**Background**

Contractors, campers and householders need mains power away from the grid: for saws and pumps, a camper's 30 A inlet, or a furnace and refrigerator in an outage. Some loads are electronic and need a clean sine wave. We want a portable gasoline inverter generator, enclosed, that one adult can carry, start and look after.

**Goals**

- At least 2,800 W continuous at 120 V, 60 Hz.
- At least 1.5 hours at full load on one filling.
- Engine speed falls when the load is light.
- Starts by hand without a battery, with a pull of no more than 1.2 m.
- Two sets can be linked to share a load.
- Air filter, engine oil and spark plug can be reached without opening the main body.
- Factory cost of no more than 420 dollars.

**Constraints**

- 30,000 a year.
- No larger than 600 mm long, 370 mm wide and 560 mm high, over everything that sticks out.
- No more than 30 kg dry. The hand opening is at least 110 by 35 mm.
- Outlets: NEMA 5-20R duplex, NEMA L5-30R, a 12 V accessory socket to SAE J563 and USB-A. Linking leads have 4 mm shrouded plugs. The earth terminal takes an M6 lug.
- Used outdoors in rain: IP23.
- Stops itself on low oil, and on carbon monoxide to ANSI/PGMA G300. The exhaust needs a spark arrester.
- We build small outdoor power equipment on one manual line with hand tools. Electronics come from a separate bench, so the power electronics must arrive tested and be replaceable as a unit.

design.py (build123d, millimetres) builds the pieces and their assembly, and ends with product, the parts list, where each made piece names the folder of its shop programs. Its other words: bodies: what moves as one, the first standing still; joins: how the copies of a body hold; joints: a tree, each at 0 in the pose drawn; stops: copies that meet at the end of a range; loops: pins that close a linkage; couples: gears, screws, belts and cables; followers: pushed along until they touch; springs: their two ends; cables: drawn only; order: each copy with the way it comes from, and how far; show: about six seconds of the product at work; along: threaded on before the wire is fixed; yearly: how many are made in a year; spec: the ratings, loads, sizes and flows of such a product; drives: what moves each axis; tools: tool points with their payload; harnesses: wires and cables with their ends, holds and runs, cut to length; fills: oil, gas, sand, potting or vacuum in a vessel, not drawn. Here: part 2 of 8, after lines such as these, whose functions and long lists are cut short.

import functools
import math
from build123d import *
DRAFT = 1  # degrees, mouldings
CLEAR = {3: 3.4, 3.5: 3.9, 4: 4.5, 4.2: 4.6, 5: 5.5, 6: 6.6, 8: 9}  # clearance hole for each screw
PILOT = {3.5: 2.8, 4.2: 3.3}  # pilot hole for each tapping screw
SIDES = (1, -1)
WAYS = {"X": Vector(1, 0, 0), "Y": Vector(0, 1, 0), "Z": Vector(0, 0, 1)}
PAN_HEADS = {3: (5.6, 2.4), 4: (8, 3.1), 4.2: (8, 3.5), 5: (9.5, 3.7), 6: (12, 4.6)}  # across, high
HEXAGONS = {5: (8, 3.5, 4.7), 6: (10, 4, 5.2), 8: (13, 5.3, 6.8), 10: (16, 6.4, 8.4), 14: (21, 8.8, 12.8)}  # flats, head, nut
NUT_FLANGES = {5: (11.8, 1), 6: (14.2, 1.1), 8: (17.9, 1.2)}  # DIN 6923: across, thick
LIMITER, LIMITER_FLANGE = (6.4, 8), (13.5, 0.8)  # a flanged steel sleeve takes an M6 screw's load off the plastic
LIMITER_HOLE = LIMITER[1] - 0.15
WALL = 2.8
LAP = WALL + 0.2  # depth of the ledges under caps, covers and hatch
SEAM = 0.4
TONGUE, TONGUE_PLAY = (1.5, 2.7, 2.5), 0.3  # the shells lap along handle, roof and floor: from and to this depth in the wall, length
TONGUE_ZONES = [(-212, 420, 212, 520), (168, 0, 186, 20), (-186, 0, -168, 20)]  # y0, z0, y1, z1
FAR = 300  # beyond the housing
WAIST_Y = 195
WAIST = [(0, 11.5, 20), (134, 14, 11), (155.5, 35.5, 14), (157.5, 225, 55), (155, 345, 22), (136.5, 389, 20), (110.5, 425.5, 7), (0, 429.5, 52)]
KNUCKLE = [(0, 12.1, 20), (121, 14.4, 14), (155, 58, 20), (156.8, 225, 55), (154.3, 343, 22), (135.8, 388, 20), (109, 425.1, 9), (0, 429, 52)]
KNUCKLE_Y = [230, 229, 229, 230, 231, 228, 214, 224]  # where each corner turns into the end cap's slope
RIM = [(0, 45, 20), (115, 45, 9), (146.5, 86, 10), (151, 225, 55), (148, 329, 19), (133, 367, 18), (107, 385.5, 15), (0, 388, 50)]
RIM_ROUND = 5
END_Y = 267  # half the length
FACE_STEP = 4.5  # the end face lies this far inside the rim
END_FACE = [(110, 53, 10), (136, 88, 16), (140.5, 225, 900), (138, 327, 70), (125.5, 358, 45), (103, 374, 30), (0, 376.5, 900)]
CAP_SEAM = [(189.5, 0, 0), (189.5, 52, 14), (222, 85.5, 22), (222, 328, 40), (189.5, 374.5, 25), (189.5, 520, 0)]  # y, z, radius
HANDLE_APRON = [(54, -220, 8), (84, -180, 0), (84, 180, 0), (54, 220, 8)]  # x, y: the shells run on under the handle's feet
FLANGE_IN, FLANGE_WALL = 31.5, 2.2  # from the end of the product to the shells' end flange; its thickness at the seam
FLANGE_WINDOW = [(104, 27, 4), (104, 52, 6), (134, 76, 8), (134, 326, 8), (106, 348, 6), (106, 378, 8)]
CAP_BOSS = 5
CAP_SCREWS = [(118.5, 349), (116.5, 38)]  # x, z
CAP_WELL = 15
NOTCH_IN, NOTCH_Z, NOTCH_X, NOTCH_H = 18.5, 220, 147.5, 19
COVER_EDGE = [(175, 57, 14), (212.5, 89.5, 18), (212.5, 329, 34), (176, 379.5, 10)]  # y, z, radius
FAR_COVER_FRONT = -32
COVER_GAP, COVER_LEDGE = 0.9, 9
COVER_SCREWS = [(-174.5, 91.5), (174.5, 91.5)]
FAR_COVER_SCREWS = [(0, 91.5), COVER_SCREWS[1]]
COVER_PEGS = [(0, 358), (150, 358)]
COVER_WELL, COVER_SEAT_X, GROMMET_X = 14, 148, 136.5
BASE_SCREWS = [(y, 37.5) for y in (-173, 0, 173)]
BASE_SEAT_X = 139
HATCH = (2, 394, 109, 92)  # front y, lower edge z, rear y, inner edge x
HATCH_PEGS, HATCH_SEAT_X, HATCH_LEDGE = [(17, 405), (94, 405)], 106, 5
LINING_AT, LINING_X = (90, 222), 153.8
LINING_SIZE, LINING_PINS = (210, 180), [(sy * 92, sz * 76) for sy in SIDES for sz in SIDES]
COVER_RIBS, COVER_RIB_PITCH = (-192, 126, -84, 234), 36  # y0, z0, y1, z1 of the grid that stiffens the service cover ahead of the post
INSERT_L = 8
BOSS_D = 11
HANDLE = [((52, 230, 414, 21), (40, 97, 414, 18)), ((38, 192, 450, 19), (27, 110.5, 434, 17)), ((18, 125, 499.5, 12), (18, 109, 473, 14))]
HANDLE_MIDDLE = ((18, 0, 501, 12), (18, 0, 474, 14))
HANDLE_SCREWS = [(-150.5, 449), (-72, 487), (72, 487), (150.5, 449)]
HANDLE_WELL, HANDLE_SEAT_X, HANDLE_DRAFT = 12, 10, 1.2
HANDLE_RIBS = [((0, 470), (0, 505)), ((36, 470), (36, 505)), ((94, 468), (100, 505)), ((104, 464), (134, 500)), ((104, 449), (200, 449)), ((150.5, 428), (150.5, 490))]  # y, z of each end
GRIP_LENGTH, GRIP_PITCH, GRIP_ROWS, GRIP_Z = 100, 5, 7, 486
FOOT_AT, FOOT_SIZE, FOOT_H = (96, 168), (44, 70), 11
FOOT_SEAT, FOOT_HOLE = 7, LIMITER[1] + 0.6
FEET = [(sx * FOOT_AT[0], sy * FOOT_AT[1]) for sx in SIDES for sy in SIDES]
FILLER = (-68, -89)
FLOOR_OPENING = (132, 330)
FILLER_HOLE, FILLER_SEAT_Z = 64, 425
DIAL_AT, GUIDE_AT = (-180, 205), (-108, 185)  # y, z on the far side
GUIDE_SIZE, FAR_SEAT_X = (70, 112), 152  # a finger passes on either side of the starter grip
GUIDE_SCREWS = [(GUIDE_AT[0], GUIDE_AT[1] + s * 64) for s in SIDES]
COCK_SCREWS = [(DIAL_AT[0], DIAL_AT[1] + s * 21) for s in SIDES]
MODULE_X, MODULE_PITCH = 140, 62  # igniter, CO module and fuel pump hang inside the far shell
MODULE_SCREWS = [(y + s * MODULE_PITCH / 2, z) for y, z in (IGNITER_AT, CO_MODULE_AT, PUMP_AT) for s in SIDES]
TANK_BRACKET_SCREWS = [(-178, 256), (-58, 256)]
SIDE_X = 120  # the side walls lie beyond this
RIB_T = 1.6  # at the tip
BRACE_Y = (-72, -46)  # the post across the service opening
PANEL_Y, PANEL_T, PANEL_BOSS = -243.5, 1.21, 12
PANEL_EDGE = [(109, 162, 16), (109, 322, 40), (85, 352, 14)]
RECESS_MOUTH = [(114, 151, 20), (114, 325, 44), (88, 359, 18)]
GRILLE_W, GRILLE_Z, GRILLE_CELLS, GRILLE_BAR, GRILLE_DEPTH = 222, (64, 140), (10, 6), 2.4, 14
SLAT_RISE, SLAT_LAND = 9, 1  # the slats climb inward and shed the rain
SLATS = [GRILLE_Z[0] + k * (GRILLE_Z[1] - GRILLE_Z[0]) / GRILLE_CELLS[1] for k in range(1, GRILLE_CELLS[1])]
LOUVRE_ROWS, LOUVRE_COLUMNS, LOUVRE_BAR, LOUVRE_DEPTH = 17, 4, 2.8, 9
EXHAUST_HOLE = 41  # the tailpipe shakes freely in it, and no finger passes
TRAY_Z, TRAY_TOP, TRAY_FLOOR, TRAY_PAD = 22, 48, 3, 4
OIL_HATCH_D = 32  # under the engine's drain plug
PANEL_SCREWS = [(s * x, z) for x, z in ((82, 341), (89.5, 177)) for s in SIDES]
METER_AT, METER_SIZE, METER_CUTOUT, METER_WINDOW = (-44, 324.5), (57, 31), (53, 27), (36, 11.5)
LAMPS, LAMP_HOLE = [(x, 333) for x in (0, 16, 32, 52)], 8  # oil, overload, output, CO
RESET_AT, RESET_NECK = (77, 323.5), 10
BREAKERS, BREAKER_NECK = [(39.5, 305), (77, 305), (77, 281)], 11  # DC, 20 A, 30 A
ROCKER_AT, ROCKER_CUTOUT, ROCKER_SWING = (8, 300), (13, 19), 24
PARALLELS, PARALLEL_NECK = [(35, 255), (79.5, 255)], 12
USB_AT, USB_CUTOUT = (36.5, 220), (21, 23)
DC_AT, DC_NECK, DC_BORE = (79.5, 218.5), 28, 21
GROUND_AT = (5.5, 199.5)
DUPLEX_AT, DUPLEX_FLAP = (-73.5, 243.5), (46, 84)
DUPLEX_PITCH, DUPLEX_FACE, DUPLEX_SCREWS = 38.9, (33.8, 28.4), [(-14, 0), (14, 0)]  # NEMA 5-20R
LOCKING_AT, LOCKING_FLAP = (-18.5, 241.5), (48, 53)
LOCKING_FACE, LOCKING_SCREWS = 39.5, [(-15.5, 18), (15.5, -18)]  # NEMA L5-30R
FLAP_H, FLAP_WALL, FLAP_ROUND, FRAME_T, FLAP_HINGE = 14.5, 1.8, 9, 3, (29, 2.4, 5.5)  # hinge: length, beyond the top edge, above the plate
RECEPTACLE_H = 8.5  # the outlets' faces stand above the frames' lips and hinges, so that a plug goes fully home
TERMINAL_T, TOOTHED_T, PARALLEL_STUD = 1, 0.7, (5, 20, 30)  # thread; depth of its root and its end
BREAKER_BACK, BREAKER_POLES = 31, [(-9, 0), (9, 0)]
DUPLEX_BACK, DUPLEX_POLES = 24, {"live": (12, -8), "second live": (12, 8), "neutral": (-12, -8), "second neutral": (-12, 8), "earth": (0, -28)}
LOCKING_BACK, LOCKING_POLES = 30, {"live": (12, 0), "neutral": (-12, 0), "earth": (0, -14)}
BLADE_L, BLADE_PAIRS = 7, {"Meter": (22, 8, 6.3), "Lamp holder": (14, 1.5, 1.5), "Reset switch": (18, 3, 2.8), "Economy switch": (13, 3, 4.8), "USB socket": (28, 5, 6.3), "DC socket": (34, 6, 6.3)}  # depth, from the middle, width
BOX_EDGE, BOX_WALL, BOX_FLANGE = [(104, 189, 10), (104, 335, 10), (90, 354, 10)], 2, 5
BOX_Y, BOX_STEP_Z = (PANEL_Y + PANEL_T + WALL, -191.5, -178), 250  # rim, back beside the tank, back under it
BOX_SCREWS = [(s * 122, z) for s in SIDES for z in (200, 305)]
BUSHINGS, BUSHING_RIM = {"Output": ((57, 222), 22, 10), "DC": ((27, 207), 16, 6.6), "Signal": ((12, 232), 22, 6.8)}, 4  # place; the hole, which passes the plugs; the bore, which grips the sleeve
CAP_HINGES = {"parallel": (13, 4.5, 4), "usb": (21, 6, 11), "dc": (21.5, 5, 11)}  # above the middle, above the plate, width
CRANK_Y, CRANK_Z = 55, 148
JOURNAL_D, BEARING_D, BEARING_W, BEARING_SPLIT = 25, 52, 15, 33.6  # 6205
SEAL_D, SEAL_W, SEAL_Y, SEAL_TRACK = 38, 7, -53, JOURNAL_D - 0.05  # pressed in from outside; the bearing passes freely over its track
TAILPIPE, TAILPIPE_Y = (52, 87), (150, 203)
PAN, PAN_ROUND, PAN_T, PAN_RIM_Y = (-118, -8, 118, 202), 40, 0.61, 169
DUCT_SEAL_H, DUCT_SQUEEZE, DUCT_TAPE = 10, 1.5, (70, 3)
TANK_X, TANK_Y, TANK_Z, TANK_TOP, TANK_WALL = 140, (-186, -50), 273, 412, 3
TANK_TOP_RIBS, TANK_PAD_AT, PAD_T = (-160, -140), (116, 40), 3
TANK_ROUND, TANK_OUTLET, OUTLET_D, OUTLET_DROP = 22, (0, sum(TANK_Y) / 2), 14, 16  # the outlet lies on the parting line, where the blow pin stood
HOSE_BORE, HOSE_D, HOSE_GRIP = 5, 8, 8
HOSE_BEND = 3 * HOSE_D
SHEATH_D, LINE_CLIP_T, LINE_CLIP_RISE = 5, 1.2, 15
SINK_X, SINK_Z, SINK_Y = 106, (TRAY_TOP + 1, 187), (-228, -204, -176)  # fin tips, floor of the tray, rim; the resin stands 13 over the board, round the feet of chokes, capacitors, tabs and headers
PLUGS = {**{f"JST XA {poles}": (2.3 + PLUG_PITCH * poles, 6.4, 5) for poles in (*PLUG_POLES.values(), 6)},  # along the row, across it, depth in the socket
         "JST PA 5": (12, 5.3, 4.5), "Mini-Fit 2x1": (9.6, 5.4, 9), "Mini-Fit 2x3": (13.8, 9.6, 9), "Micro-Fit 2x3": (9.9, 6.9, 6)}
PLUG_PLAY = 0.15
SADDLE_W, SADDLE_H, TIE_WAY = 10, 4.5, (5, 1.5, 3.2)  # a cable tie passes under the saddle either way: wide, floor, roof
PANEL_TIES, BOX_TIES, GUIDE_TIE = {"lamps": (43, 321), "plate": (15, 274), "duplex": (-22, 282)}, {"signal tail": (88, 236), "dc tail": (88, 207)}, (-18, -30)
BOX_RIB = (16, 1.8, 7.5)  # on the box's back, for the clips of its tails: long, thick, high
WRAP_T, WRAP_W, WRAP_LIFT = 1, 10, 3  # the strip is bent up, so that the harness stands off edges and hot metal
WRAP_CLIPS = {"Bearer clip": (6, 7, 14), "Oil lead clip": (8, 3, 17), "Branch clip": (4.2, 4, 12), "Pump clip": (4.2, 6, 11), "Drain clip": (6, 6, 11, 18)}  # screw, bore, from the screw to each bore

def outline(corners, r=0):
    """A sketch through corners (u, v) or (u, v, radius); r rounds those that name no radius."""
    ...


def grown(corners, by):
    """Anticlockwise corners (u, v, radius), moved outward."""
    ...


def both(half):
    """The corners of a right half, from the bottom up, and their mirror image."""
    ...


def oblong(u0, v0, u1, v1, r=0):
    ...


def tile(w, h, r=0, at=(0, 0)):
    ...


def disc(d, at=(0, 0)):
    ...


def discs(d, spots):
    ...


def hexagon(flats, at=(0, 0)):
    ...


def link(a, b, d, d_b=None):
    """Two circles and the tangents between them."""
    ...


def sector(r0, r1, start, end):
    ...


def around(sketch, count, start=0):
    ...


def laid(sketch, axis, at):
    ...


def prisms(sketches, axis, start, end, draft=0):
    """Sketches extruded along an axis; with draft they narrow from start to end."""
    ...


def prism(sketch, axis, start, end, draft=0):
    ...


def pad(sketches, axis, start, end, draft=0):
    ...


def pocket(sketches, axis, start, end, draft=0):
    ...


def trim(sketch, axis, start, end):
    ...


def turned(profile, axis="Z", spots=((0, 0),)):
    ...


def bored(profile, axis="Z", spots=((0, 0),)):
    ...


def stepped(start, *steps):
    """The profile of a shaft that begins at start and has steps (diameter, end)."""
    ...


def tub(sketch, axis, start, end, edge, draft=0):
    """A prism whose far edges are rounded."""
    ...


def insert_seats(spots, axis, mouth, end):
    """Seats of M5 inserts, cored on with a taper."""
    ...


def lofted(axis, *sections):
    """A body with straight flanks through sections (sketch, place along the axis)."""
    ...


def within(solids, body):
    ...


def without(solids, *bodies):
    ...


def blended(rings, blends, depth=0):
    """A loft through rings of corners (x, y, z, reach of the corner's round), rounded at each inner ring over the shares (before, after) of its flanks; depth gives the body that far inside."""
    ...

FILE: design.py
# ---------------------------------------------------------------- standard parts

def shank(d, length, point=0.6):
    return [(0, -length), (max(d / 2 - point, 0.4), -length), (d / 2, point - length), (d / 2, 0), (0, 0)]


@functools.cache
def make_pan_screw(d, length):
    """ISO 7045, or a tapping screw where d is 4.2."""
    across, high = PAN_HEADS[d]
    with BuildPart() as p:
        turned([*shank(d, length, 0.8 * d if d in PILOT else 0.12 * min(d, 5))[:-1], (across / 2, 0), (across / 2, 0.55 * high, high / 3), (0.3 * across, high, high / 2), (0, high)])
        pocket(around(tile(0.5 * across, 0.12 * across), 4)[:2], "Z", high, 0.4 * high)
    return p.part


@functools.cache
def make_hex_bolt(d, length):
    flats, high, _ = HEXAGONS[d]
    with BuildPart() as p:
        pad(hexagon(flats), "Z", 0, high)
        turned(shank(d, length))
    return p.part


def make_socket_screw():  # ISO 4762 M8 x 20
    with BuildPart() as p:
        turned([*shank(8, 20)[:-1], (6.5, 0), (6.5, 8, 0.8), (0, 8)])
        pocket(hexagon(6), "Z", 8, 4)
    return p.part


@functools.cache
def make_nut(d, high=None):
    with BuildPart() as p:
        pad(hexagon(HEXAGONS[d][0]), "Z", 0, high or HEXAGONS[d][2])
        pocket(disc(d), "Z", 0, d)
    return p.part


@functools.cache
def make_flange_nut(d):  # DIN 6923
    across, thick = NUT_FLANGES[d]
    with BuildPart() as p:
        turned([(0, 0), (across / 2, 0), (across / 2, thick), (0.6 * HEXAGONS[d][0], thick + 0.5), (0, thick + 0.5)])
        pad(hexagon(HEXAGONS[d][0]), "Z", 0, d)
        pocket(disc(d), "Z", 0, d)
    return p.part


@functools.cache
def make_sleeve(bore, outside, end):
    """Washers, inserts, pins, studs, bearing rings, seals and coil springs: from z = 0 to end."""
    with BuildPart() as p:
        pad(disc(outside), "Z", 0, end)
        if bore:
            pocket(disc(bore), "Z", 0, end)
    return p.part


@functools.cache
def make_split_ring(bore, outside, high, gap):
    with BuildPart() as p:
        add(make_sleeve(bore, outside, high))
        pocket(oblong(0, -gap / 2, outside, gap / 2), "Z", 0, high)
    return p.part


def make_ring_nut(d, flats, high):
    with BuildPart() as p:
        pad(hexagon(flats), "Z", 0, high)
        pocket(disc(d), "Z", 0, high)
    return p.part


def make_o_ring(bore, cord):
    with BuildPart() as p:
        Torus((bore + cord) / 2, cord / 2)
    return p.part


def make_shaft_seal():
    lip, r = SEAL_TRACK / 2, SEAL_D / 2 + 0.05
    with BuildPart() as p:
        turned([(lip, 1), (lip + 2, 1), (lip + 2.5, SEAL_W - 1.5), (r - 1.5, SEAL_W - 1.5), (r - 1.5, 0), (r, 0), (r, SEAL_W), (lip + 1, SEAL_W), (lip, 2.5)])
    return p.part


def make_inner_ring():
    bore, outside = JOURNAL_D / 2, BEARING_SPLIT / 2
    with BuildPart() as p:
        turned([(bore, 0, 1), (outside, 0), (outside, BEARING_W), (bore, BEARING_W, 1)])
    return p.part


def make_hose_nipple():
    with BuildPart() as p:
        turned([(1.75, -5), (3.04, -5), (3.04, 0), (4.5, 0), (4.5, 2), (2.6, 2), (2.6, 9), (3.1, 9), (2.4, 13), (1.75, 13)])
    return p.part


def make_hose(corners):
    with BuildPart() as p:
        with BuildLine() as run:
            FilletPolyline(*corners, radius=HOSE_BEND)
        with BuildSketch(Plane(corners[0], z_dir=Vector(corners[1]) - corners[0])):
            Circle(HOSE_D / 2)
            Circle(HOSE_BORE / 2, mode=Mode.SUBTRACT)
        sweep(path=run.wire())
    return p.part


def make_hose_clip():
    with BuildPart() as p:
        pad([disc(HOSE_D + 1.2), *around(oblong(HOSE_D / 2, -0.3, 7, 0.3), 9, 70)[:2]], "Z", -6, -1)
        pocket(disc(HOSE_D - 0.1), "Z", -6, -1)
    return p.part


def line_clip_eyes():
    """Where the fuel hose and the choke wire's sheath lie in their clip."""
    return [(LINE_CLIP_RISE, LINE_CLIP_T + out) for out in (HOSE_D / 2, HOSE_D + SHEATH_D / 2)]


def make_line_clip():
    """Drawn about its bolt, with the lines along x."""
    t, eyes = LINE_CLIP_T, line_clip_eyes()
    with BuildPart() as p:
        pad(outline([(-6, -6, 5), (6, -6, 5), (6, LINE_CLIP_RISE), (-6, LINE_CLIP_RISE)]), "Z", 0, t)
        pad(link(*eyes, HOSE_D + 2 * t, SHEATH_D + 2 * t), "X", -6, 6)
        pocket(link(*eyes, HOSE_D, SHEATH_D), "X", -6, 6)
        pocket(disc(CLEAR[6]), "Z", 0, t)
    return p.part


def make_limiter(long):
    with BuildPart() as p:
        turned(stepped(-long, (LIMITER[1], 0), LIMITER_FLANGE))
        pocket(disc(LIMITER[0]), "Z", -long, LIMITER_FLANGE[1])
    return p.part


def tie_saddle():
    wide, floor, roof = TIE_WAY
    pad(tile(SADDLE_W, SADDLE_W, 1), "Z", 0, SADDLE_H)
    pocket(around(tile(SADDLE_W, wide), 4)[:2], "Z", floor, roof)


def make_lead_clip(gap):
    """An edge clip with a saddle for a cable tie, drawn on the edge that it grips, which runs along x."""
    with BuildPart() as p:
        pad([tile(SADDLE_W, 2, 0, (0, s * (gap / 2 + 1))) for s in SIDES], "Z", 0, -7)
        tie_saddle()
    return p.part


def make_tie_mount():
    with BuildPart() as p:
        pad(tile(12.5, 12.5, 1), "Z", 0, TIE_WAY[1])
        tie_saddle()
    return p.part


def wrap_eyes(name):
    _, bore, *reaches = WRAP_CLIPS[name]
    return [(reach, WRAP_LIFT + WRAP_T + bore / 2) for reach in reaches]


def make_wrap_clip(name):
    """A coated strip that is bent shut round its harness; drawn about its screw, with the harness along x."""
    screw, bore, reach, *_ = WRAP_CLIPS[name]
    half = WRAP_W / 2
    with BuildPart() as p:
        pad([disc(2 * screw + 2), oblong(-half, 0, half, reach)], "Z", 0, WRAP_T)
        pad([oblong(reach - WRAP_T, 0, reach, WRAP_LIFT + WRAP_T), *discs(bore + 2 * WRAP_T, wrap_eyes(name))], "X", -half, half)
        pocket(discs(bore, wrap_eyes(name)), "X", -half, half)
        pocket(disc(CLEAR[screw]), "Z", 0, WRAP_T)
    return p.part


def make_bushing(name):
    """A split strain relief, closed round its lead and snapped into the panel box; its hinge is left undrawn"""
    _, hole, bore = BUSHINGS[name]
    r, tip = hole / 2, -BOX_WALL - BUSHING_RIM
    with BuildPart() as p:
        turned([(bore / 2, BUSHING_RIM, 1.5), (r + 1.5, BUSHING_RIM, 1), (r + 1.5, 0), (r, 0), (r, -BOX_WALL), (r + 0.5, -BOX_WALL), (r - 1, tip), (bore / 2, tip, 1.5)])
    return p.part


def plug_section(kind, by=0):
    return tile(*(size + 2 * (PLUG_PLAY + by) for size in PLUGS[kind][:2]))


def plug_sockets(*sockets):
    """The wells that plugs latch into; pins and catches are left undrawn"""
    add([mouth * prism(plug_section(kind), "Z", 0, -PLUGS[kind][2]) for kind, mouth in sockets], mode=Mode.SUBTRACT)


def make_grommet():
    with BuildPart() as p:
        turned([(2.25, 2), (7.5, 2), (7.5, 0), (5.5, 0), (5.5, -WALL), (7, -WALL), (5, -WALL - 3), (2.25, -WALL - 3)])
    return p.part


def make_blanking_grommet():
    r = OIL_HATCH_D / 2
    with BuildPart() as p:
        turned([(0, -2), (r + 3, -2), (r + 3, 0), (r, 0), (r, TRAY_FLOOR), (r + 0.8, TRAY_FLOOR), (r - 1, TRAY_FLOOR + 3), (r - 2.5, TRAY_FLOOR + 3), (r - 2.5, 0), (0, 0)])
    return p.part


# ---------------------------------------------------------------- housing

@functools.cache
def hull(depth=0):
    """The body of shells and caps together, or what lies that far inside it."""
    def end(way):
        rings = [[(x, way * WAIST_Y, z, r) for x, z, r in WAIST], [(x, way * y, z, r) for (x, z, r), y in zip(KNUCKLE, KNUCKLE_Y)], [(x, way * (END_Y - depth), z, r) for x, z, r in RIM]]
        if depth:
            rings[2] = [(*(p + (q - p) * (c[1] - k[1]) / (way * END_Y - k[1]) for p, q in zip(k[:3], (c[0], way * END_Y, c[2]))), c[3]) for k, c in zip(*rings[1:])]
        crest = [(x, way * END_Y, z, c[2]) for (x, z, _), c in zip(grown(both(RIM), -RIM_ROUND), both(RIM))]
        return [both(ring) for ring in rings] + ([] if depth else [crest])
    blends = [(0.008, 0.45), (0.35, 0.12)] + ([] if depth else [(0.12, 1)])
    return blended(end(-1)[::-1] + end(1), [b[::-1] for b in blends[::-1]] + blends, depth)


@functools.cache
def handle(depth=0):
    """The handle as the right shell has it: its outer and inner faces fall away toward +x."""
    def ring(way, outer, inner):
        out = Vector(0, outer[1] - inner[1], outer[2] - inner[2]).normalized() * math.tan(math.radians(HANDLE_DRAFT))
        return [(s * x, way * (y - lean * x * out.Y), z - lean * x * out.Z - 2 * depth * (z == HANDLE[0][0][2]), r)
                for s, lean, (x, y, z, r) in ((1, -1, inner), (1, 1, outer), (-1, -1, outer), (-1, 1, inner))]
    rings = [*(ring(-1, *row) for row in HANDLE), ring(0, *HANDLE_MIDDLE), *(ring(1, *row) for row in HANDLE[::-1])]
    return blended(rings, [(0.5, 0.45), (0.5, 0.25), (0.6, 0.6), (0.25, 0.5), (0.45, 0.5)], depth)


def cap_zone(way, gap=0):
    """All that lies beyond the seam of an end cap."""
    seam = [(way * y, z, r) for y, z, r in grown(both(CAP_SEAM), gap)[:len(CAP_SEAM)]]
    zone = prism(outline([*seam, (way * FAR, seam[-1][1], 0), (way * FAR, seam[0][1], 0)]), "X", -FAR, FAR)
    return zone - prism(outline(grown(both(HANDLE_APRON), gap)), "Z", HATCH[1], 2 * FAR)


def cover_corners(side):
    return both(COVER_EDGE) if side > 0 else [*COVER_EDGE, (FAR_COVER_FRONT, COVER_EDGE[-1][1], 12), (FAR_COVER_FRONT, COVER_EDGE[0][1], 12)]


def hatch_zone(by):
    y0, z0, y1, x0 = HATCH
    return prism(oblong(y0 - by, z0 - by, y1 + by, 2 * FAR, max(7 + by, 2)), "X", x0 - by, FAR / 2, -DRAFT / 2)


def outward(sketches, tip, draft=DRAFT):
    """Ribs, bosses and wells that widen from their tip to the side wall."""
    return prisms(sketches, "X", tip, WAIST[3][0] + 5, -draft)


def side_wells(spots, seat, d):
    """Tubes that run in from the side wall to the seat of a screw."""
    return within(outward(discs(d + 2 * WALL - 1, spots), seat - WALL), hull(WALL / 2))


def cap_tab(way, by=0):
    """The outline of the tab that takes a cap's side screw."""
    flange, tip = way * (END_Y - FLANGE_IN - 1), way * (END_Y - NOTCH_IN + 6 + by)
    return outline([(flange, NOTCH_Z - 6 - by, 0), (tip, NOTCH_Z - 6 - by, 5.5 + by), (tip, NOTCH_Z + 6 + by, 5.5 + by), (flange, NOTCH_Z + 6 + by, 0)])


def far_seats(by):
    """The sunk seats of fuel dial and rope guide."""
    return [disc(58 + 2 * by, DIAL_AT), tile(GUIDE_SIZE[0] + 11 + 2 * by, GUIDE_SIZE[1] + 33 + 2 * by, 14 + by, GUIDE_AT)]


@functools.cache
def shell_blank():
    """What both shells share, drawn on the +x side."""
    with BuildPart() as p:
        add(hull())
        add(handle())
        trim(oblong(FLANGE_IN - END_Y, 0, END_Y - FLANGE_IN, 2 * FAR), "X", 0, FAR)
        pad([tile(FOOT_SIZE[0] + 2, FOOT_SIZE[1] + 2, 15, at) for at in FEET[:2]], "Z", FOOT_H, FOOT_H + 4.5)
        add(without([cap_zone(way) for way in SIDES], hull(LAP)), mode=Mode.SUBTRACT)
        room = prism(tile(2 * (END_Y - FLANGE_IN - FLANGE_WALL), 4 * FAR), "X", -1, FAR, DRAFT / 2)
        add(within([room], hull(LAP + WALL)), mode=Mode.SUBTRACT)
        add(handle(WALL), mode=Mode.SUBTRACT)
        ribs = [link((way * y0, z0), (way * y1, z1), RIB_T) for (y0, z0), (y1, z1) in HANDLE_RIBS for way in (SIDES if y0 else [1])]
        add(within(prisms(ribs, "X", SEAM, 60, -DRAFT / 2), handle(WALL / 2)))
        flanges = [(way, way * (END_Y - FLANGE_IN)) for way in SIDES]
        add([prism(outline(both(FLANGE_WINDOW)), "Y", flange + way, flange - way * (WALL + 1), DRAFT) for way, flange in flanges], mode=Mode.SUBTRACT)
        with BuildPart():  # bosses and tabs of the cap screws on the end flanges
            for way, flange in flanges:
                pad(discs(BOSS_D, CAP_SCREWS), "Y", flange, flange + way * CAP_BOSS, DRAFT)
                pad(cap_tab(way), "X", NOTCH_X - WALL - INSERT_L, NOTCH_X - WALL, DRAFT)
        with BuildPart(mode=Mode.SUBTRACT):
            for way, flange in flanges:
                pad(discs(6, CAP_SCREWS), "Y", flange + way * CAP_BOSS, flange - way * (WALL + 1))
                pad(tile(6, 7, 1, (flange + way * 4.2, NOTCH_Z)), "X", NOTCH_X - WALL, NOTCH_X - INSERT_L, DRAFT)
                pad(disc(6, (way * (END_Y - NOTCH_IN), NOTCH_Z)), "X", 0, FAR)
    return p.part


@functools.cache
def grip_texture():
    """Staggered dimples in the side of the handle."""
    count = round(GRIP_LENGTH / GRIP_PITCH)
    spots = [((k + 0.5 + row % 2 / 2) * GRIP_PITCH - GRIP_LENGTH / 2, GRIP_Z + 3.2 * (row - GRIP_ROWS // 2)) for row in range(GRIP_ROWS) for k in range(count - row % 2)]
    floors = [handle(0.3).find_intersection_points(Axis((FAR, *at), -WAYS["X"]))[0] for at in spots]
    return [Solid.extrude(Plane(at, WAYS["Z"].cross(normal), normal) * tile(3.6, 1.8 / normal.X), WAYS["X"] * 10) for at, normal in floors]


def seam_band(outer, inner, long, play=0):
    """Strips along the shells' seam, between two depths in the wall."""
    zones = [laid(wider(zone, play, 0), "X", 0) for zone in TONGUE_ZONES]
    room = lambda zone, depth: zone - (zone - hull(depth) - handle(depth)).faces()
    return [Solid.extrude(face, (long, 0, 0)) for zone in zones for face in (room(zone, outer - play) - room(zone, inner).faces()).faces()]

def shell(side):
    """A shell with its side opening, ribs and bosses, drawn on the +x side."""
    cover, screws = cover_corners(side), COVER_SCREWS if side > 0 else FAR_COVER_SCREWS
    sill = TANK_BRACKET_SCREWS[0][1] - 12
    with BuildPart() as p:
        plain = prism(outline(grown(both(CAP_SEAM), -FLANGE_WALL)), "X", -1, WAIST[3][0], DRAFT / 2) - outward(outline(grown(cover, WALL - 0.6)), SIDE_X)
        add(shell_blank())
        with BuildPart(mode=Mode.SUBTRACT):  # inside, and the cover's seat
            add(within([plain - hatch_zone(WALL) if side > 0 else plain], hull(WALL)))
            add(without(outward(outline(grown(cover, -0.6)), SIDE_X), hull(LAP)))
        # The opening leaves lugs for the cover's screws and pegs, and on the service side the wall beside the tank and a post
        lugs = [tile(60, 60, 14, (y + math.copysign(14, y - 1), z - 14)) for y, z in screws] + [tile(28, 60, 10, (y, z + 16)) for y, z in COVER_PEGS]
        bosses = outward(discs(COVER_WELL + 12, screws), COVER_SEAT_X - 2 * WALL) + outward(discs(22, COVER_PEGS), GROMMET_X - WALL)
        ribs = outward([tile(RIB_T, 2 * TRAY_Z - 0.9, 0, (y + s * 8, 0)) for _, y in FEET[:2] for s in SIDES], 72, DRAFT / 2)
        ribs += outward([tile(RIB_T, 40, 0, (y, TANK_TOP + PAD_T + 20.1)) for y in TANK_TOP_RIBS], 56, DRAFT / 2)
        stops = outward([tile(RIB_T, 44, 0, (y + s * (RIB_T / 2 + 0.4), TANK_Z + 42)) for y, s in zip(TANK_Y[::-1], SIDES)], TANK_X - TANK_ROUND - 6, DRAFT / 2)  # fore and aft of the tank
        bracket_bosses = outward(discs(8, TANK_BRACKET_SCREWS), MODULE_X)
        if side > 0:
            lugs += [oblong(-FAR, sill, BRACE_Y[1], 2 * FAR), oblong(BRACE_Y[0], 0, BRACE_Y[1], 2 * FAR)]
            bosses += outward([oblong(y, 70, y + RIB_T, sill) for y in (BRACE_Y[0] + 2, BRACE_Y[1] - 4)], MODULE_X + 2) + bracket_bosses + stops
        else:
            ribs += outward([oblong(TANK_Y[0] - 1, z, FAR_COVER_FRONT - 6, z + RIB_T) for z in (310, 345)], TANK_X + 6) + bracket_bosses + stops
        pocket(list((outline(grown(cover, -COVER_LEDGE)) - lugs).faces()), "X", SIDE_X, WAIST[3][0], DRAFT / 2)
        with BuildPart():
            add(within(bosses, hull(LAP + WALL / 2)) + within(ribs, hull(WALL / 2)) + side_wells(BASE_SCREWS, BASE_SEAT_X, COVER_WELL))
            pad(discs(BOSS_D, screws), "X", COVER_SEAT_X - 2 * WALL, COVER_SEAT_X - WALL - INSERT_L - 1, DRAFT)
        with BuildPart(mode=Mode.SUBTRACT):  # holes and wells
            pad(discs(6, screws) + discs(11, COVER_PEGS) + discs(LIMITER_HOLE, BASE_SCREWS), "X", SIDE_X, COVER_SEAT_X)
            for d, spots, seat in ((COVER_WELL + 7, screws, COVER_SEAT_X - WALL), (17, COVER_PEGS, GROMMET_X), (COVER_WELL, BASE_SCREWS, BASE_SEAT_X)):
                add(outward(discs(d, spots), seat))
            pad(discs(PILOT[4.2], TANK_BRACKET_SCREWS), "X", MODULE_X, MODULE_X + 12.2, DRAFT / 2)
            pad([tile(*FLOOR_OPENING, 12), *discs(FOOT_HOLE, FEET[:2])], "Z", 0, TRAY_Z)  # the base tray closes the floor
    return p.part


def make_right_shell():
    with BuildPart() as p:
        add(shell(1))
        with BuildPart():  # bosses in the handle
            add(within(prisms(discs(HANDLE_WELL + 4.5, HANDLE_SCREWS), "X", HANDLE_SEAT_X - WALL, 60, -DRAFT), handle(WALL / 2)))
            pad(discs(BOSS_D, HANDLE_SCREWS), "X", HANDLE_SEAT_X - WALL, 0, DRAFT)
        with BuildPart(mode=Mode.SUBTRACT):  # their wells, and the hatch's opening
            pad(discs(HANDLE_WELL, HANDLE_SCREWS), "X", HANDLE_SEAT_X, 60, -DRAFT)
            pad(discs(CLEAR[5], HANDLE_SCREWS), "X", HANDLE_SEAT_X, 0, -DRAFT)
            add(without([hatch_zone(0)], hull(LAP)))
            add(hatch_zone(-HATCH_LEDGE))
        add(within(outward(discs(22, HATCH_PEGS), HATCH_SEAT_X - WALL), hull(LAP + WALL / 2)))  # seats of the hatch's grommets
        with BuildPart(mode=Mode.SUBTRACT):  # the grommets' wells, and the rebate along the seam
            pad(discs(11, HATCH_PEGS), "X", HATCH_SEAT_X - WALL, HATCH_SEAT_X)
            add(outward(discs(17, HATCH_PEGS), HATCH_SEAT_X))
            add(seam_band(TONGUE[0], WALL + 1, TONGUE[2] + SEAM, TONGUE_PLAY))
        add(grip_texture(), mode=Mode.SUBTRACT)
    return p.part


def make_left_shell():
    with BuildPart() as right_hand:
        filler = (-FILLER[0], FILLER[1])  # its floor runs out to the shoulder
        seat = prism(link(filler, (FAR, FILLER[1]), FILLER_HOLE + 18, FILLER_HOLE + 26), "Z", FILLER_SEAT_Z - WALL, 2 * FAR)
        add(shell(-1))
        with BuildPart():  # bosses and sunk seats
            add(within(prisms(discs(BOSS_D, HANDLE_SCREWS), "X", 0, 60, -DRAFT / 2), handle(WALL / 2)))
            add(within(outward(far_seats(WALL), FAR_SEAT_X - WALL), hull(WALL / 2)))
            add(within(outward(discs(8, MODULE_SCREWS + GUIDE_SCREWS), MODULE_X), hull(WALL / 2)))
            add(within([seat.rotate(Axis((*filler, FILLER_SEAT_Z), WAYS["Y"]), 0.6 * DRAFT)], hull(WALL / 2)))
        with BuildPart(mode=Mode.SUBTRACT):  # their holes and wells
            pad(discs(6, HANDLE_SCREWS), "X", 0, INSERT_L)
            add(within(prisms(discs(6, HANDLE_SCREWS), "X", INSERT_L, 60, DRAFT / 2), handle(WALL + 0.3)))
            add(outward(far_seats(0), FAR_SEAT_X))
            pad([disc(16.5, DIAL_AT), tile(*GUIDE_SIZE, 10, GUIDE_AT), *discs(CLEAR[4], COCK_SCREWS)], "X", MODULE_X - 1, FAR)
            pad(discs(PILOT[4.2], MODULE_SCREWS + GUIDE_SCREWS), "X", MODULE_X, MODULE_X + 12.5, DRAFT / 2)
            pad(link(filler, (FAR, FILLER[1]), FILLER_HOLE + 13, FILLER_HOLE + 21), "Z", FILLER_SEAT_Z, FILLER_SEAT_Z + 20, -DRAFT)
            pad(disc(FILLER_HOLE, filler), "Z", TANK_TOP, FILLER_SEAT_Z)
        add(seam_band(*TONGUE[:2], -TONGUE[2]))
        add(seam_band(-1, TONGUE[0], SEAM / 2), mode=Mode.SUBTRACT)  # a shadow line: the shells close on their bosses
        add(grip_texture(), mode=Mode.SUBTRACT)
    with BuildPart() as p:
        mirror(right_hand.part, Plane.YZ)
    return p.part


def side_cover(side):
    screws = COVER_SCREWS if side > 0 else FAR_COVER_SCREWS
    with BuildPart() as p:
        add(outward(outline(grown(cover_corners(side), -COVER_GAP - 0.6)), SIDE_X))
        add(hull(), mode=Mode.INTERSECT)
        add(hull(WALL), mode=Mode.SUBTRACT)
        add(side_wells(screws, COVER_SEAT_X, COVER_WELL))
        add(within(outward(discs(4.9, COVER_PEGS), GROMMET_X - 8, DRAFT / 2), hull(WALL / 2)))  # pegs for the grommets
        frame = tile(LINING_SIZE[0] + 4, LINING_SIZE[1] + 4, 6, LINING_AT) - tile(LINING_SIZE[0] + 1, LINING_SIZE[1] + 1, 4.5, LINING_AT)
        pins = [Pos(*LINING_AT) * pin for pin in discs(3.95, LINING_PINS)]
        add(within(outward(frame.face(), LINING_X - 4) + outward(pins, LINING_X - 8, DRAFT / 2), hull(WALL / 2)))  # a rib round the lining, and the pins of its clips
        pocket(discs(COVER_WELL, screws), "X", COVER_SEAT_X, FAR / 1.7, -DRAFT)
        pocket(discs(CLEAR[5], screws), "X", 0, FAR)
    return p.part


def make_service_cover():
    y0, z0, y1, z1 = COVER_RIBS
    cell, half = COVER_RIB_PITCH - RIB_T, COVER_RIB_PITCH // 2
    grid = wider(COVER_RIBS, RIB_T / 2, 3) - [tile(cell, cell, 1.4, (y, z)) for y in range(y0 + half, y1, COVER_RIB_PITCH) for z in range(z0 + half, z1, COVER_RIB_PITCH)]
    with BuildPart() as p:
        add(side_cover(1))
        add(within(outward(grid.face(), LINING_X - 6), hull(WALL / 2)))
    return p.part


def make_far_cover():
    right_hand = side_cover(-1)
    with BuildPart() as p:
        mirror(right_hand, Plane.YZ)
    return p.part


def make_plug_hatch():
    with BuildPart() as p:
        add(hatch_zone(-SEAM))
        add(hull(), mode=Mode.INTERSECT)
        add(hull(WALL), mode=Mode.SUBTRACT)
        add(within(outward(discs(4.9, HATCH_PEGS), HATCH_SEAT_X - 8, DRAFT / 2), hull(WALL / 2)))  # pegs for the grommets
    return p.part


def cap_blank(way):
    end = way * END_Y
    face, seat = end - way * FACE_STEP, end - way * (FLANGE_IN - CAP_BOSS)
    wells, screw = both(CAP_SCREWS), (end - way * NOTCH_IN, NOTCH_Z)
    with BuildPart() as p:
        add(hull())
        add(cap_zone(way, SEAM), mode=Mode.INTERSECT)
        add(hull(WALL) - prism(outline(grown(both(END_FACE), 1.5)), "Y", face - way * WALL, end, -25), mode=Mode.SUBTRACT)
        add(within(prisms(discs(CAP_WELL + 4, wells), "Y", seat, end - way * (WALL - 1), -DRAFT), hull(WALL / 2)))
        with BuildPart(mode=Mode.SUBTRACT):  # sunk face and screw wells
            pad(outline(both(END_FACE)), "Y", face, end + way, -25)
            pad(discs(CAP_WELL - 0.6, wells), "Y", seat + way * WALL, end + way, -DRAFT)
            pad(discs(CLEAR[5], wells), "Y", seat, seat + way * WALL)
        with BuildPart():  # notches of the side screws
            for s in SIDES:
                boss = prism(link(screw, (way * FAR, NOTCH_Z), NOTCH_H + 5, NOTCH_H + 7), "X", s * (NOTCH_X - WALL), s * FAR)
                add(within([boss.rotate(Axis((s * (NOTCH_X - WALL), screw[0] + way * 3, 0), (0, 0, s * way)), DRAFT / 2)], hull(WALL / 2)))
        with BuildPart(mode=Mode.SUBTRACT):
            for s in SIDES:
                pad(link(screw, (way * FAR, NOTCH_Z), NOTCH_H - 1), "X", s * NOTCH_X, s * (NOTCH_X + 12), -6)
                pad(disc(CLEAR[5], screw), "X", s * (NOTCH_X - WALL - 1), s * FAR)
    return p.part


def make_front_cap():
    face, floor = FACE_STEP - END_Y, PANEL_Y + PANEL_T
    recess = lambda by, y: (outline(grown(both(PANEL_EDGE), by + SEAM)), y)
    mouth = lambda by, y: (outline(grown(both(RECESS_MOUTH), by)), y)
    (columns, _), (z0, z1) = GRILLE_CELLS, GRILLE_Z
    wide = GRILLE_W / columns
    field = tile(GRILLE_W - GRILLE_BAR - 0.2, z1 - z0 - GRILLE_BAR - 0.2, 7, (0, (z0 + z1) / 2))
    bays = [(tile(wide - GRILLE_BAR, z1 - z0, 0, ((i + 0.5) * wide - GRILLE_W / 2, (z0 + z1) / 2)) & field).face() for i in range(columns)]
    back, half = face + GRILLE_DEPTH, GRILLE_BAR / 2
    slats = [outline([(face, z - half), (face + SLAT_LAND, z - half), (back, z + SLAT_RISE - half), (back, z + SLAT_RISE + half), (back - SLAT_LAND, z + SLAT_RISE + half), (face, z + half)]) for z in SLATS]
    with BuildPart() as p:
        add(cap_blank(-1))
        add(lofted("Y", mouth(WALL, face + 1), recess(WALL - 0.5, floor + WALL)))
        add(lofted("Y", mouth(4, face - 0.3), mouth(1, face + 0.6), mouth(-0.6, face + 2.8), recess(0, floor)), mode=Mode.SUBTRACT)
        pocket(list((outline(grown(both(PANEL_EDGE), -5)) - [link(at, (at[0] * 1.3, at[1] + (at[1] - 257) * 0.3), 16) for at in PANEL_SCREWS]).faces()), "Y", floor - 1, floor + WALL + 1)
        pad(discs(9.5, PANEL_SCREWS), "Y", floor + WALL, floor + PANEL_BOSS, DRAFT)
        insert_seats(PANEL_SCREWS, "Y", floor, floor + PANEL_BOSS)
        pad(discs(8, BOX_SCREWS), "Y", BOX_Y[0], face + 1, -DRAFT / 2)  # for the panel box
        pocket(discs(PILOT[4.2], BOX_SCREWS), "Y", BOX_Y[0], face + WALL, DRAFT / 2)
        pad(tile(GRILLE_W + GRILLE_BAR, z1 - z0 + GRILLE_BAR, 9, (0, (z0 + z1) / 2)), "Y", face + 1, back, DRAFT / 2)
        pocket(bays, "Y", face, back, DRAFT / 2)
        pocket(tile(GRILLE_W + 9, 6, 0, (0, z1 + 1)), "Y", face + WALL, back)
        pad(slats, "X", -GRILLE_W / 2, GRILLE_W / 2)
        pad([tile(1.8, z1 - z0, 0, (s * GRILLE_W / 2, (z0 + z1) / 2 - 5)) for s in SIDES], "Y", face + 1, SINK_Y[0] + 8, DRAFT / 2)  # cheeks that lead the air to the inverter's fins
    return p.part


def make_rear_cap():  # louvres, exhaust opening and the collar that the muffler duct seals on
    face, (x0, z0, x1, z1) = END_Y - FACE_STEP, PAN
    duct = lambda by: Pos(0, CRANK_Z) * duct_section(by)
    wide, high, outlet = (x1 - x0) / LOUVRE_COLUMNS, (z1 - z0) / LOUVRE_ROWS, (TAILPIPE[0], CRANK_Z + TAILPIPE[1])
    bars = [tile(LOUVRE_BAR, 3 * FAR, 0, (x0 + i * wide, 0)) for i in range(1, LOUVRE_COLUMNS)] + [tile(FAR, LOUVRE_BAR, 0, (0, CRANK_Z + z0 + k * high)) for k in range(1, LOUVRE_ROWS)]
    slots = [slot for slot in (duct(-1.8) - bars - disc(EXHAUST_HOLE + 2 * LOUVRE_BAR, outlet)).faces() if slot.area > 25]
    with BuildPart() as p:
        add(cap_blank(1))
        seal = CRANK_Y + PAN_RIM_Y + DUCT_SEAL_H - DUCT_SQUEEZE
        pad(duct(1.4), "Y", seal, face - 1, -DRAFT / 2)
        pocket(duct(-1.4), "Y", seal, face - LOUVRE_DEPTH, DRAFT / 2)
        pocket([*slots, disc(EXHAUST_HOLE, outlet)], "Y", face - LOUVRE_DEPTH, face, DRAFT)
    return p.part


def make_foot():
    with BuildPart() as p:
        add(tub(tile(*FOOT_SIZE, 14), "Z", FOOT_H, 0, 2, 3))
        bored(stepped(0, (16, FOOT_SEAT), (LIMITER_HOLE, FOOT_H)))
        pocket([tile(13, 17, 4, (sx * 9, sy * 19)) for sx in SIDES for sy in SIDES], "Z", FOOT_H, 5, 2)
    return p.part


# ---------------------------------------------------------------- control panel

def on_panel(at, out=0, off=(0, 0)):
    return Plane(origin=(at[0] + off[0], PANEL_Y - out, at[1] + off[1]), x_dir=(1, 0, 0), z_dir=(0, -1, 0)).location


def duplex_faces(by=0):
    return [tile(DUPLEX_FACE[0] + by, DUPLEX_FACE[1] + by, 10, (0, s * DUPLEX_PITCH / 2)) for s in SIDES]


def make_panel_plate():
    holes = [tile(*METER_CUTOUT, 0.6, METER_AT), tile(*ROCKER_CUTOUT, 0.6, ROCKER_AT), tile(*USB_CUTOUT, 3, USB_AT), disc(DC_NECK + 0.5, DC_AT), disc(RESET_NECK + 0.3, RESET_AT), disc(CLEAR[6], GROUND_AT)]
    holes += discs(LAMP_HOLE, LAMPS) + discs(BREAKER_NECK + 0.3, BREAKERS) + discs(PARALLEL_NECK + 0.3, PARALLELS) + discs(CLEAR[5], PANEL_SCREWS)
    holes += [Pos(*DUPLEX_AT) * hole for hole in duplex_faces(0.6) + discs(CLEAR[3], DUPLEX_SCREWS)]
    holes += [Pos(*LOCKING_AT) * hole for hole in (disc(LOCKING_FACE + 0.6), *discs(CLEAR[3], LOCKING_SCREWS))]
    with BuildPart() as p:
        pad(outline(both(PANEL_EDGE)), "Z", -PANEL_T, 0)
        pocket(holes, "Z", -PANEL_T, 0)
    return p.part


def panel_box_form(by):
    """The box, or what lies that far inside it."""
    (rim, back, deep), (x, z, r) = BOX_Y, BOX_EDGE[0]
    side = outline([(rim, 0), (deep - by, 0), (deep - by, BOX_STEP_Z - by / 2, 8 - by), (back - by, BOX_STEP_Z + 10 - by / 2, 8 + by), (back - by, 2 * FAR), (rim, 2 * FAR)])
    body = (prism(outline(grown(both(BOX_EDGE), -by)), "Y", rim, deep + 1, DRAFT) & prism(side, "X", -FAR, FAR)).solid()
    return body.fillet(5 - by, [e for e in body.edges() if e.bounding_box().min.Y > rim + 1 and not (e.length > x and z + r < e.center().Z < BOX_EDGE[1][1])])


def make_panel_box():
    rim, _, deep = BOX_Y
    with BuildPart() as p:
        add(panel_box_form(0))
        pad((outline(grown(both(BOX_EDGE), BOX_FLANGE)) + [link((x, z), (0.8 * x, z), 12, 20) for x, z in BOX_SCREWS]).face(), "Y", rim, rim + BOX_WALL)
        add(panel_box_form(BOX_WALL), mode=Mode.SUBTRACT)
        pad([tile(*BOX_RIB[:2], 0, at) for at in BOX_TIES.values()], "Y", deep, deep + BOX_RIB[2], DRAFT)
        pocket([disc(hole, at) for at, hole, _ in BUSHINGS.values()], "Y", deep, deep - BOX_WALL)
        pocket(discs(CLEAR[4.2], BOX_SCREWS), "Y", rim, rim + BOX_WALL)
    return p.part


def screw_terminals(spots, back):
    """M4 screws on the back of a device; ring terminals lie flat under their heads."""
    turned(stepped(back, (9, back - 1), (4, back - 1 - TERMINAL_T), (7, back - 4.5)), "Z", spots)


def blades(spots, back, wide=6.3):
    """Push-on terminals on the back of a device."""
    pad([tile(0.8, wide, 0, at) for at in spots], "Z", back, back - BLADE_L)


def blade_pair(device):
    deep, half, wide = BLADE_PAIRS[device]
    blades(both([(half, 0)]), -deep, wide)


def barbs(half, wide):
    """Two catches that spring out behind the plate."""
    pad([outline([(s * (half - 1), -PANEL_T), (s * (half + 0.5), -PANEL_T), (s * (half - 1), -PANEL_T - 6)]) for s in SIDES], "X", -wide / 2, wide / 2)


def make_meter():
    with BuildPart() as p:
        add(tub(tile(*METER_SIZE, 2), "Z", 0, 4, 0.8))
        pocket(tile(47, 18, 0, (0, 1.5)), "Z", 4, 3.5)
        pocket(tile(*METER_WINDOW), "Z", 4, 0)
        turned([(0, 4), (1.6, 4), (1.6, 5.5, 1), (0, 5.5)], "Z", [(12.5, -10.5)])
        pocket(disc(2, (20, -10.5)), "Z", 4, 3.4)
        pad(tile(METER_CUTOUT[0] - 0.2, METER_CUTOUT[1] - 0.2, 1), "Z", 0, -22)
        barbs(METER_CUTOUT[1] / 2, 12)
        blade_pair("Meter")
    return p.part


def make_meter_display():
    with BuildPart() as p:
        pad(tile(*METER_WINDOW), "Z", 0, 1.6)
    return p.part


def make_lamp_holder():
    with BuildPart() as p:
        turned([(0, -14), (3.9, -14), (3.9, -6), (4.4, -PANEL_T), (3.9, -PANEL_T), (3.9, 0), (5.5, 0), (4.9, 4), (4.1, 4), (2.6, 1), (2, 1), (2, -4), (0, -4)])
        blade_pair("Lamp holder")
    return p.part


def make_lamp_lens():
    with BuildPart() as p:
        turned([(0, -4), (2, -4), (2, 3.8, 1.9), (0, 3.8)])
    return p.part


def knurl(d, start, end, count):
    pocket(around(outline([(d / 2 - 0.5, 0), (d / 2 + 0.3, -0.7), (d / 2 + 0.3, 0.7)]), count), "Z", start, end)


def make_reset_switch():
    with BuildPart() as p:
        turned(stepped(-18, (RESET_NECK - 1.2, -7), (RESET_NECK, 0), (14, 3), (12, 5.5)))
        knurl(14, 0, 3, 30)
        pocket(disc(8.2), "Z", 5.5, -2)
        blade_pair("Reset switch")
    return p.part


def make_reset_button():
    with BuildPart() as p:
        turned([(0, 0), (4, 0), (4, 8.5, 1.5), (0, 8.5)])
    return p.part


def make_breaker():
    with BuildPart() as p:
        pad(tile(29, 15, 1.5), "Z", -PANEL_T, -BREAKER_BACK)
        pad(disc(BREAKER_NECK), "Z", -PANEL_T, 11)
        pocket(disc(7.2), "Z", 11, 2)
        screw_terminals(BREAKER_POLES, -BREAKER_BACK)
    return p.part


def make_breaker_button():
    with BuildPart() as p:
        turned([(0, 5), (3.5, 5), (3.5, 17.5, 1), (0, 17.5)])
    return p.part


def make_breaker_nut():
    with BuildPart() as p:
        turned([(0, 2), (9.5, 2), (9.5, 5.5), (8, 7), (6.2, 7), (6.2, 10), (0, 10)])
        knurl(19, 2, 7, 36)
        pad(hexagon(15), "Z", 0, 2)
        pocket(disc(BREAKER_NECK), "Z", 0, 10)
    return p.part


def make_breaker_boot():
    with BuildPart() as p:
        turned([(6, 7), (7.2, 7), (6.8, 20, 1), (0, 20), (0, 19), (5.8, 19)])
    return p.part


def make_economy_switch():
    with BuildPart() as p:
        add(tub(tile(18, 26, 1.5), "Z", 0, 4.5, 0.8))
        pad(tile(ROCKER_CUTOUT[0] - 0.2, ROCKER_CUTOUT[1] - 0.2, 1), "Z", 0, -13)
        pocket(tile(10, 17.4), "Z", 4.5, -1)
        pad(disc(2, (0, 3)), "X", -6, 6)
        barbs(ROCKER_CUTOUT[1] / 2, 6)
        blade_pair("Economy switch")
    return p.part


def make_economy_rocker():
    with BuildPart() as p:
        pad(outline([(-7.5, -2.45), (7.5, -2.45), (7.5, 4), (0, 3, 15), (-7.5, 4)]), "X", -4.8, 4.8)
        pocket(disc(2.1), "X", -5, 5)
    return p.part


def make_rocker_boot():
    with BuildPart() as p:
        add(tub(tile(12.5, 20.5, 1), "Z", 4.5, 10.5, 0.6))
        pocket(tile(11, 19), "Z", 4.5, 9.8)
    return p.part


def strap_post(kind, root):
    """The end of a cap's strap that belongs to the socket."""
    up, out, wide = CAP_HINGES[kind]
    pad(oblong(root, 0, up + 1.5, 1.2), "X", -wide / 2 - 1.2, wide / 2 + 1.2)
    for s in SIDES:
        pad(link((up, 1.6), (up, out), 3, 5), "X", s * (wide / 2 + 0.2), s * (wide / 2 + 1.2))
    pad(disc(3, (up, out)), "X", -wide / 2 - 1, wide / 2 + 1)


def strap_loop(kind, root, top):
    """The strap on a cap, and its loop."""
    up, out, wide = CAP_HINGES[kind]
    pad([disc(6, (up, out)), link((root, top - 1), (up, out + 2.2), 1.4)], "X", -wide / 2, wide / 2)
    pocket(disc(3.1, (up, out)), "X", -wide, wide)


def make_parallel_socket():
    stud, root, end = PARALLEL_STUD
    with BuildPart() as p:
        turned(stepped(-end, (stud, -root), (PARALLEL_NECK - 1.5, -9), (PARALLEL_NECK, 0), (19, 4)))
        bored(stepped(-16, (4, 0), (8, 4)))  # 4 mm shrouded plug
        strap_post("parallel", 8)
    return p.part


def make_parallel_cap():
    with BuildPart() as p:
        turned([(0, 2.5), (3.7, 2.5), (4.05, 4), (9, 4), (9, 7.5, 1), (0, 7.5)])
        pad(outline([(-8, 7), (8, 7), (5, 13, 3), (-5, 13, 3)]), "Y", -1, 1)
        strap_loop("parallel", 7, 7.5)
    return p.part


def make_usb_socket():
    with BuildPart() as p:
        add(tub(tile(27, 29, 6), "Z", 0, 4, 1))
        pad(tile(24, 26, 5), "Z", 4, 8)
        pad(tile(USB_CUTOUT[0] - 0.2, USB_CUTOUT[1] - 0.2, 3), "Z", 0, -28)
        pocket(tile(17, 19, 3), "Z", 8, 6)
        pocket([tile(12.5, 5.1, 0, (0, s * 4.5)) for s in SIDES], "Z", 6, -3)  # two USB-A mouths
        pad([tile(11.1, 1.8, 0, (0, s * 4.5 + 1.1)) for s in SIDES], "Z", -3, 5.5)
        barbs(USB_CUTOUT[1] / 2, 8)
        strap_post("usb", 13)
        blade_pair("USB socket")
    return p.part


def make_usb_cap():
    with BuildPart() as p:
        add(tub(tile(22.5, 24.5, 5), "Z", 8, 13, 1.2))
        pad(tile(17.1, 18.6, 3), "Z", 8, 6.5, 8)
        pocket(tile(17, 19, 3), "Z", 13, 12.6)
        pad(link((0, -11), (0, -13.5), 10), "Z", 10, 12)
        strap_loop("usb", 10.5, 12.5)
        pocket(tile(3.5, 5, 0, (0, 15.5)), "Z", 8.6, 13)
    return p.part


def make_dc_socket():
    with BuildPart() as p:
        turned(stepped(-34, (DC_NECK - 2, -20), (DC_NECK, 0), (37, 2.5), (28, 5.5)))
        pocket(disc(DC_BORE), "Z", 5.5, -30)  # 12 V accessory socket, SAE J563
        strap_post("dc", 16)
        blade_pair("DC socket")
    return p.part


def make_dc_cap():
    with BuildPart() as p:
        turned([(0, 3.5), (DC_BORE / 2 - 0.4, 3.5), (DC_BORE / 2 + 0.05, 5.5), (15, 5.5), (15, 9, 1.2), (8.5, 9), (5, 12, 8), (0, 12)])
        pad(outline([(-5, -13), (-4.5, -23, 3), (4.5, -23, 3), (5, -13)]), "Z", 6.5, 8.5)
        strap_loop("dc", 12.5, 9)
    return p.part


def make_duplex_outlet():  # NEMA 5-20R
    with BuildPart() as p:
        pad(tile(35, 70, 3), "Z", -PANEL_T, -DUPLEX_BACK)
        pad(duplex_faces(), "Z", -PANEL_T, RECEPTACLE_H)
        for s in SIDES:
            y = s * DUPLEX_PITCH / 2 + 3.2
            pocket([tile(2.1, 7, 0, (6.35, y)), tile(2.1, 8.7, 0, (-6.35, y)), tile(6, 2.1, 0, (-8.8, y)), disc(5.3, (0, y - 11.9))], "Z", RECEPTACLE_H, -14)
        pocket(discs(3, DUPLEX_SCREWS), "Z", 0, -10)
        screw_terminals(DUPLEX_POLES.values(), -DUPLEX_BACK)
    return p.part


def make_locking_outlet():  # NEMA L5-30R
    with BuildPart() as p:
        turned(stepped(-LOCKING_BACK, (43, -PANEL_T), (LOCKING_FACE, RECEPTACLE_H)))
        pad(link(*LOCKING_SCREWS, 10), "Z", -PANEL_T, -7)
        pocket([sector(11.3, 13.7, a - half, a + half) for a, half in ((90, 24), (215, 30), (330, 24))] + [tile(2.4, 4, 0, (3.8, 10))], "Z", RECEPTACLE_H, -17)
        pocket(discs(3, LOCKING_SCREWS), "Z", 0, -7)
        screw_terminals(LOCKING_POLES.values(), -LOCKING_BACK)
    return p.part

def flap_frame(size, openings, screws):
    (w, h), (long, beyond, out) = size, FLAP_HINGE
    pin = (h / 2 + beyond, out)
    with BuildPart() as p:
        pad(tile(w + 1, h + 1, FLAP_ROUND + 0.5), "Z", 0, FRAME_T, 3)
        for s in SIDES:
            pad(tile(1.6, h - 2 * FLAP_ROUND - 4, 0, (s * (w / 2 - FLAP_WALL - 0.5), 0)), "Z", FRAME_T, FRAME_T + 2.5)  # lips that the flap grips
            pad([link((pin[0], 2.5), pin, 4.6), oblong(h / 2 - 1, 0, pin[0], 2.5)], "X", s * (long / 2 - 3), s * long / 2)
        pocket(openings + discs(CLEAR[3], screws), "Z", 0, FLAP_H)
        pocket(disc(1.95, pin), "X", -long, long)
    return p.part


def flap_section(size, by, z):
    return tile(size[0] - 2 * by, size[1] - 2 * by, FLAP_ROUND - by), z


def flap_room(size):
    return lofted("Z", *(flap_section(size, *step) for step in ((FLAP_WALL, FRAME_T), (FLAP_WALL + 0.4, FLAP_H - 3.8), (4.4, FLAP_H - FLAP_WALL))))


def flap(size, pads):
    (w, h), (long, beyond, out) = size, FLAP_HINGE
    pin, shoulder, each = (h / 2 + beyond, out), FLAP_H - 3, h / pads
    with BuildPart() as p:
        add(lofted("Z", *(flap_section(size, *step) for step in ((0, FRAME_T), (0.4, shoulder), (3.6, FLAP_H)))))
        add(flap_room(size), mode=Mode.SUBTRACT)
        for y in (k * each - h / 2 for k in range(1, pads)):
            pad(outline([(y - 5, FLAP_H - 1), (y, shoulder - 2.2), (y + 5, FLAP_H - 1)]), "X", 3.4 - w / 2, w / 2 - 3.4)
            pad(tile(4, 2.4, 0, (y, shoulder - 0.6)), "X", 1.2 - w / 2, w / 2 - 1.2)
            pocket(outline([(y - 3.4, FLAP_H + 0.2), (y, shoulder + 0.2), (y + 3.4, FLAP_H + 0.2)]), "X", -w, w)
        pad([disc(5.4, pin), oblong(h / 2 - 1, out - 1, pin[0], out + 2.2)], "X", 3.2 - long / 2, long / 2 - 3.2)
        pocket(disc(2.2, pin), "X", -long, long)
        tab = prism(outline([(-13, 1), (-12, -11, 10), (12, -11, 10), (13, 1)]), "Z", -1, 1)
        add(Pos(0, 0.2 - h / 2, shoulder - 1.4) * Rot(-22, 0, 0) * tab)
    return p.part


def make_duplex_frame():
    return flap_frame(DUPLEX_FLAP, duplex_faces(0.6), DUPLEX_SCREWS)


def make_locking_frame():
    return flap_frame(LOCKING_FLAP, [disc(LOCKING_FACE + 0.6)], LOCKING_SCREWS)


def make_duplex_flap():
    return flap(DUPLEX_FLAP, 2)


def make_locking_flap():
    return flap(LOCKING_FLAP, 1)
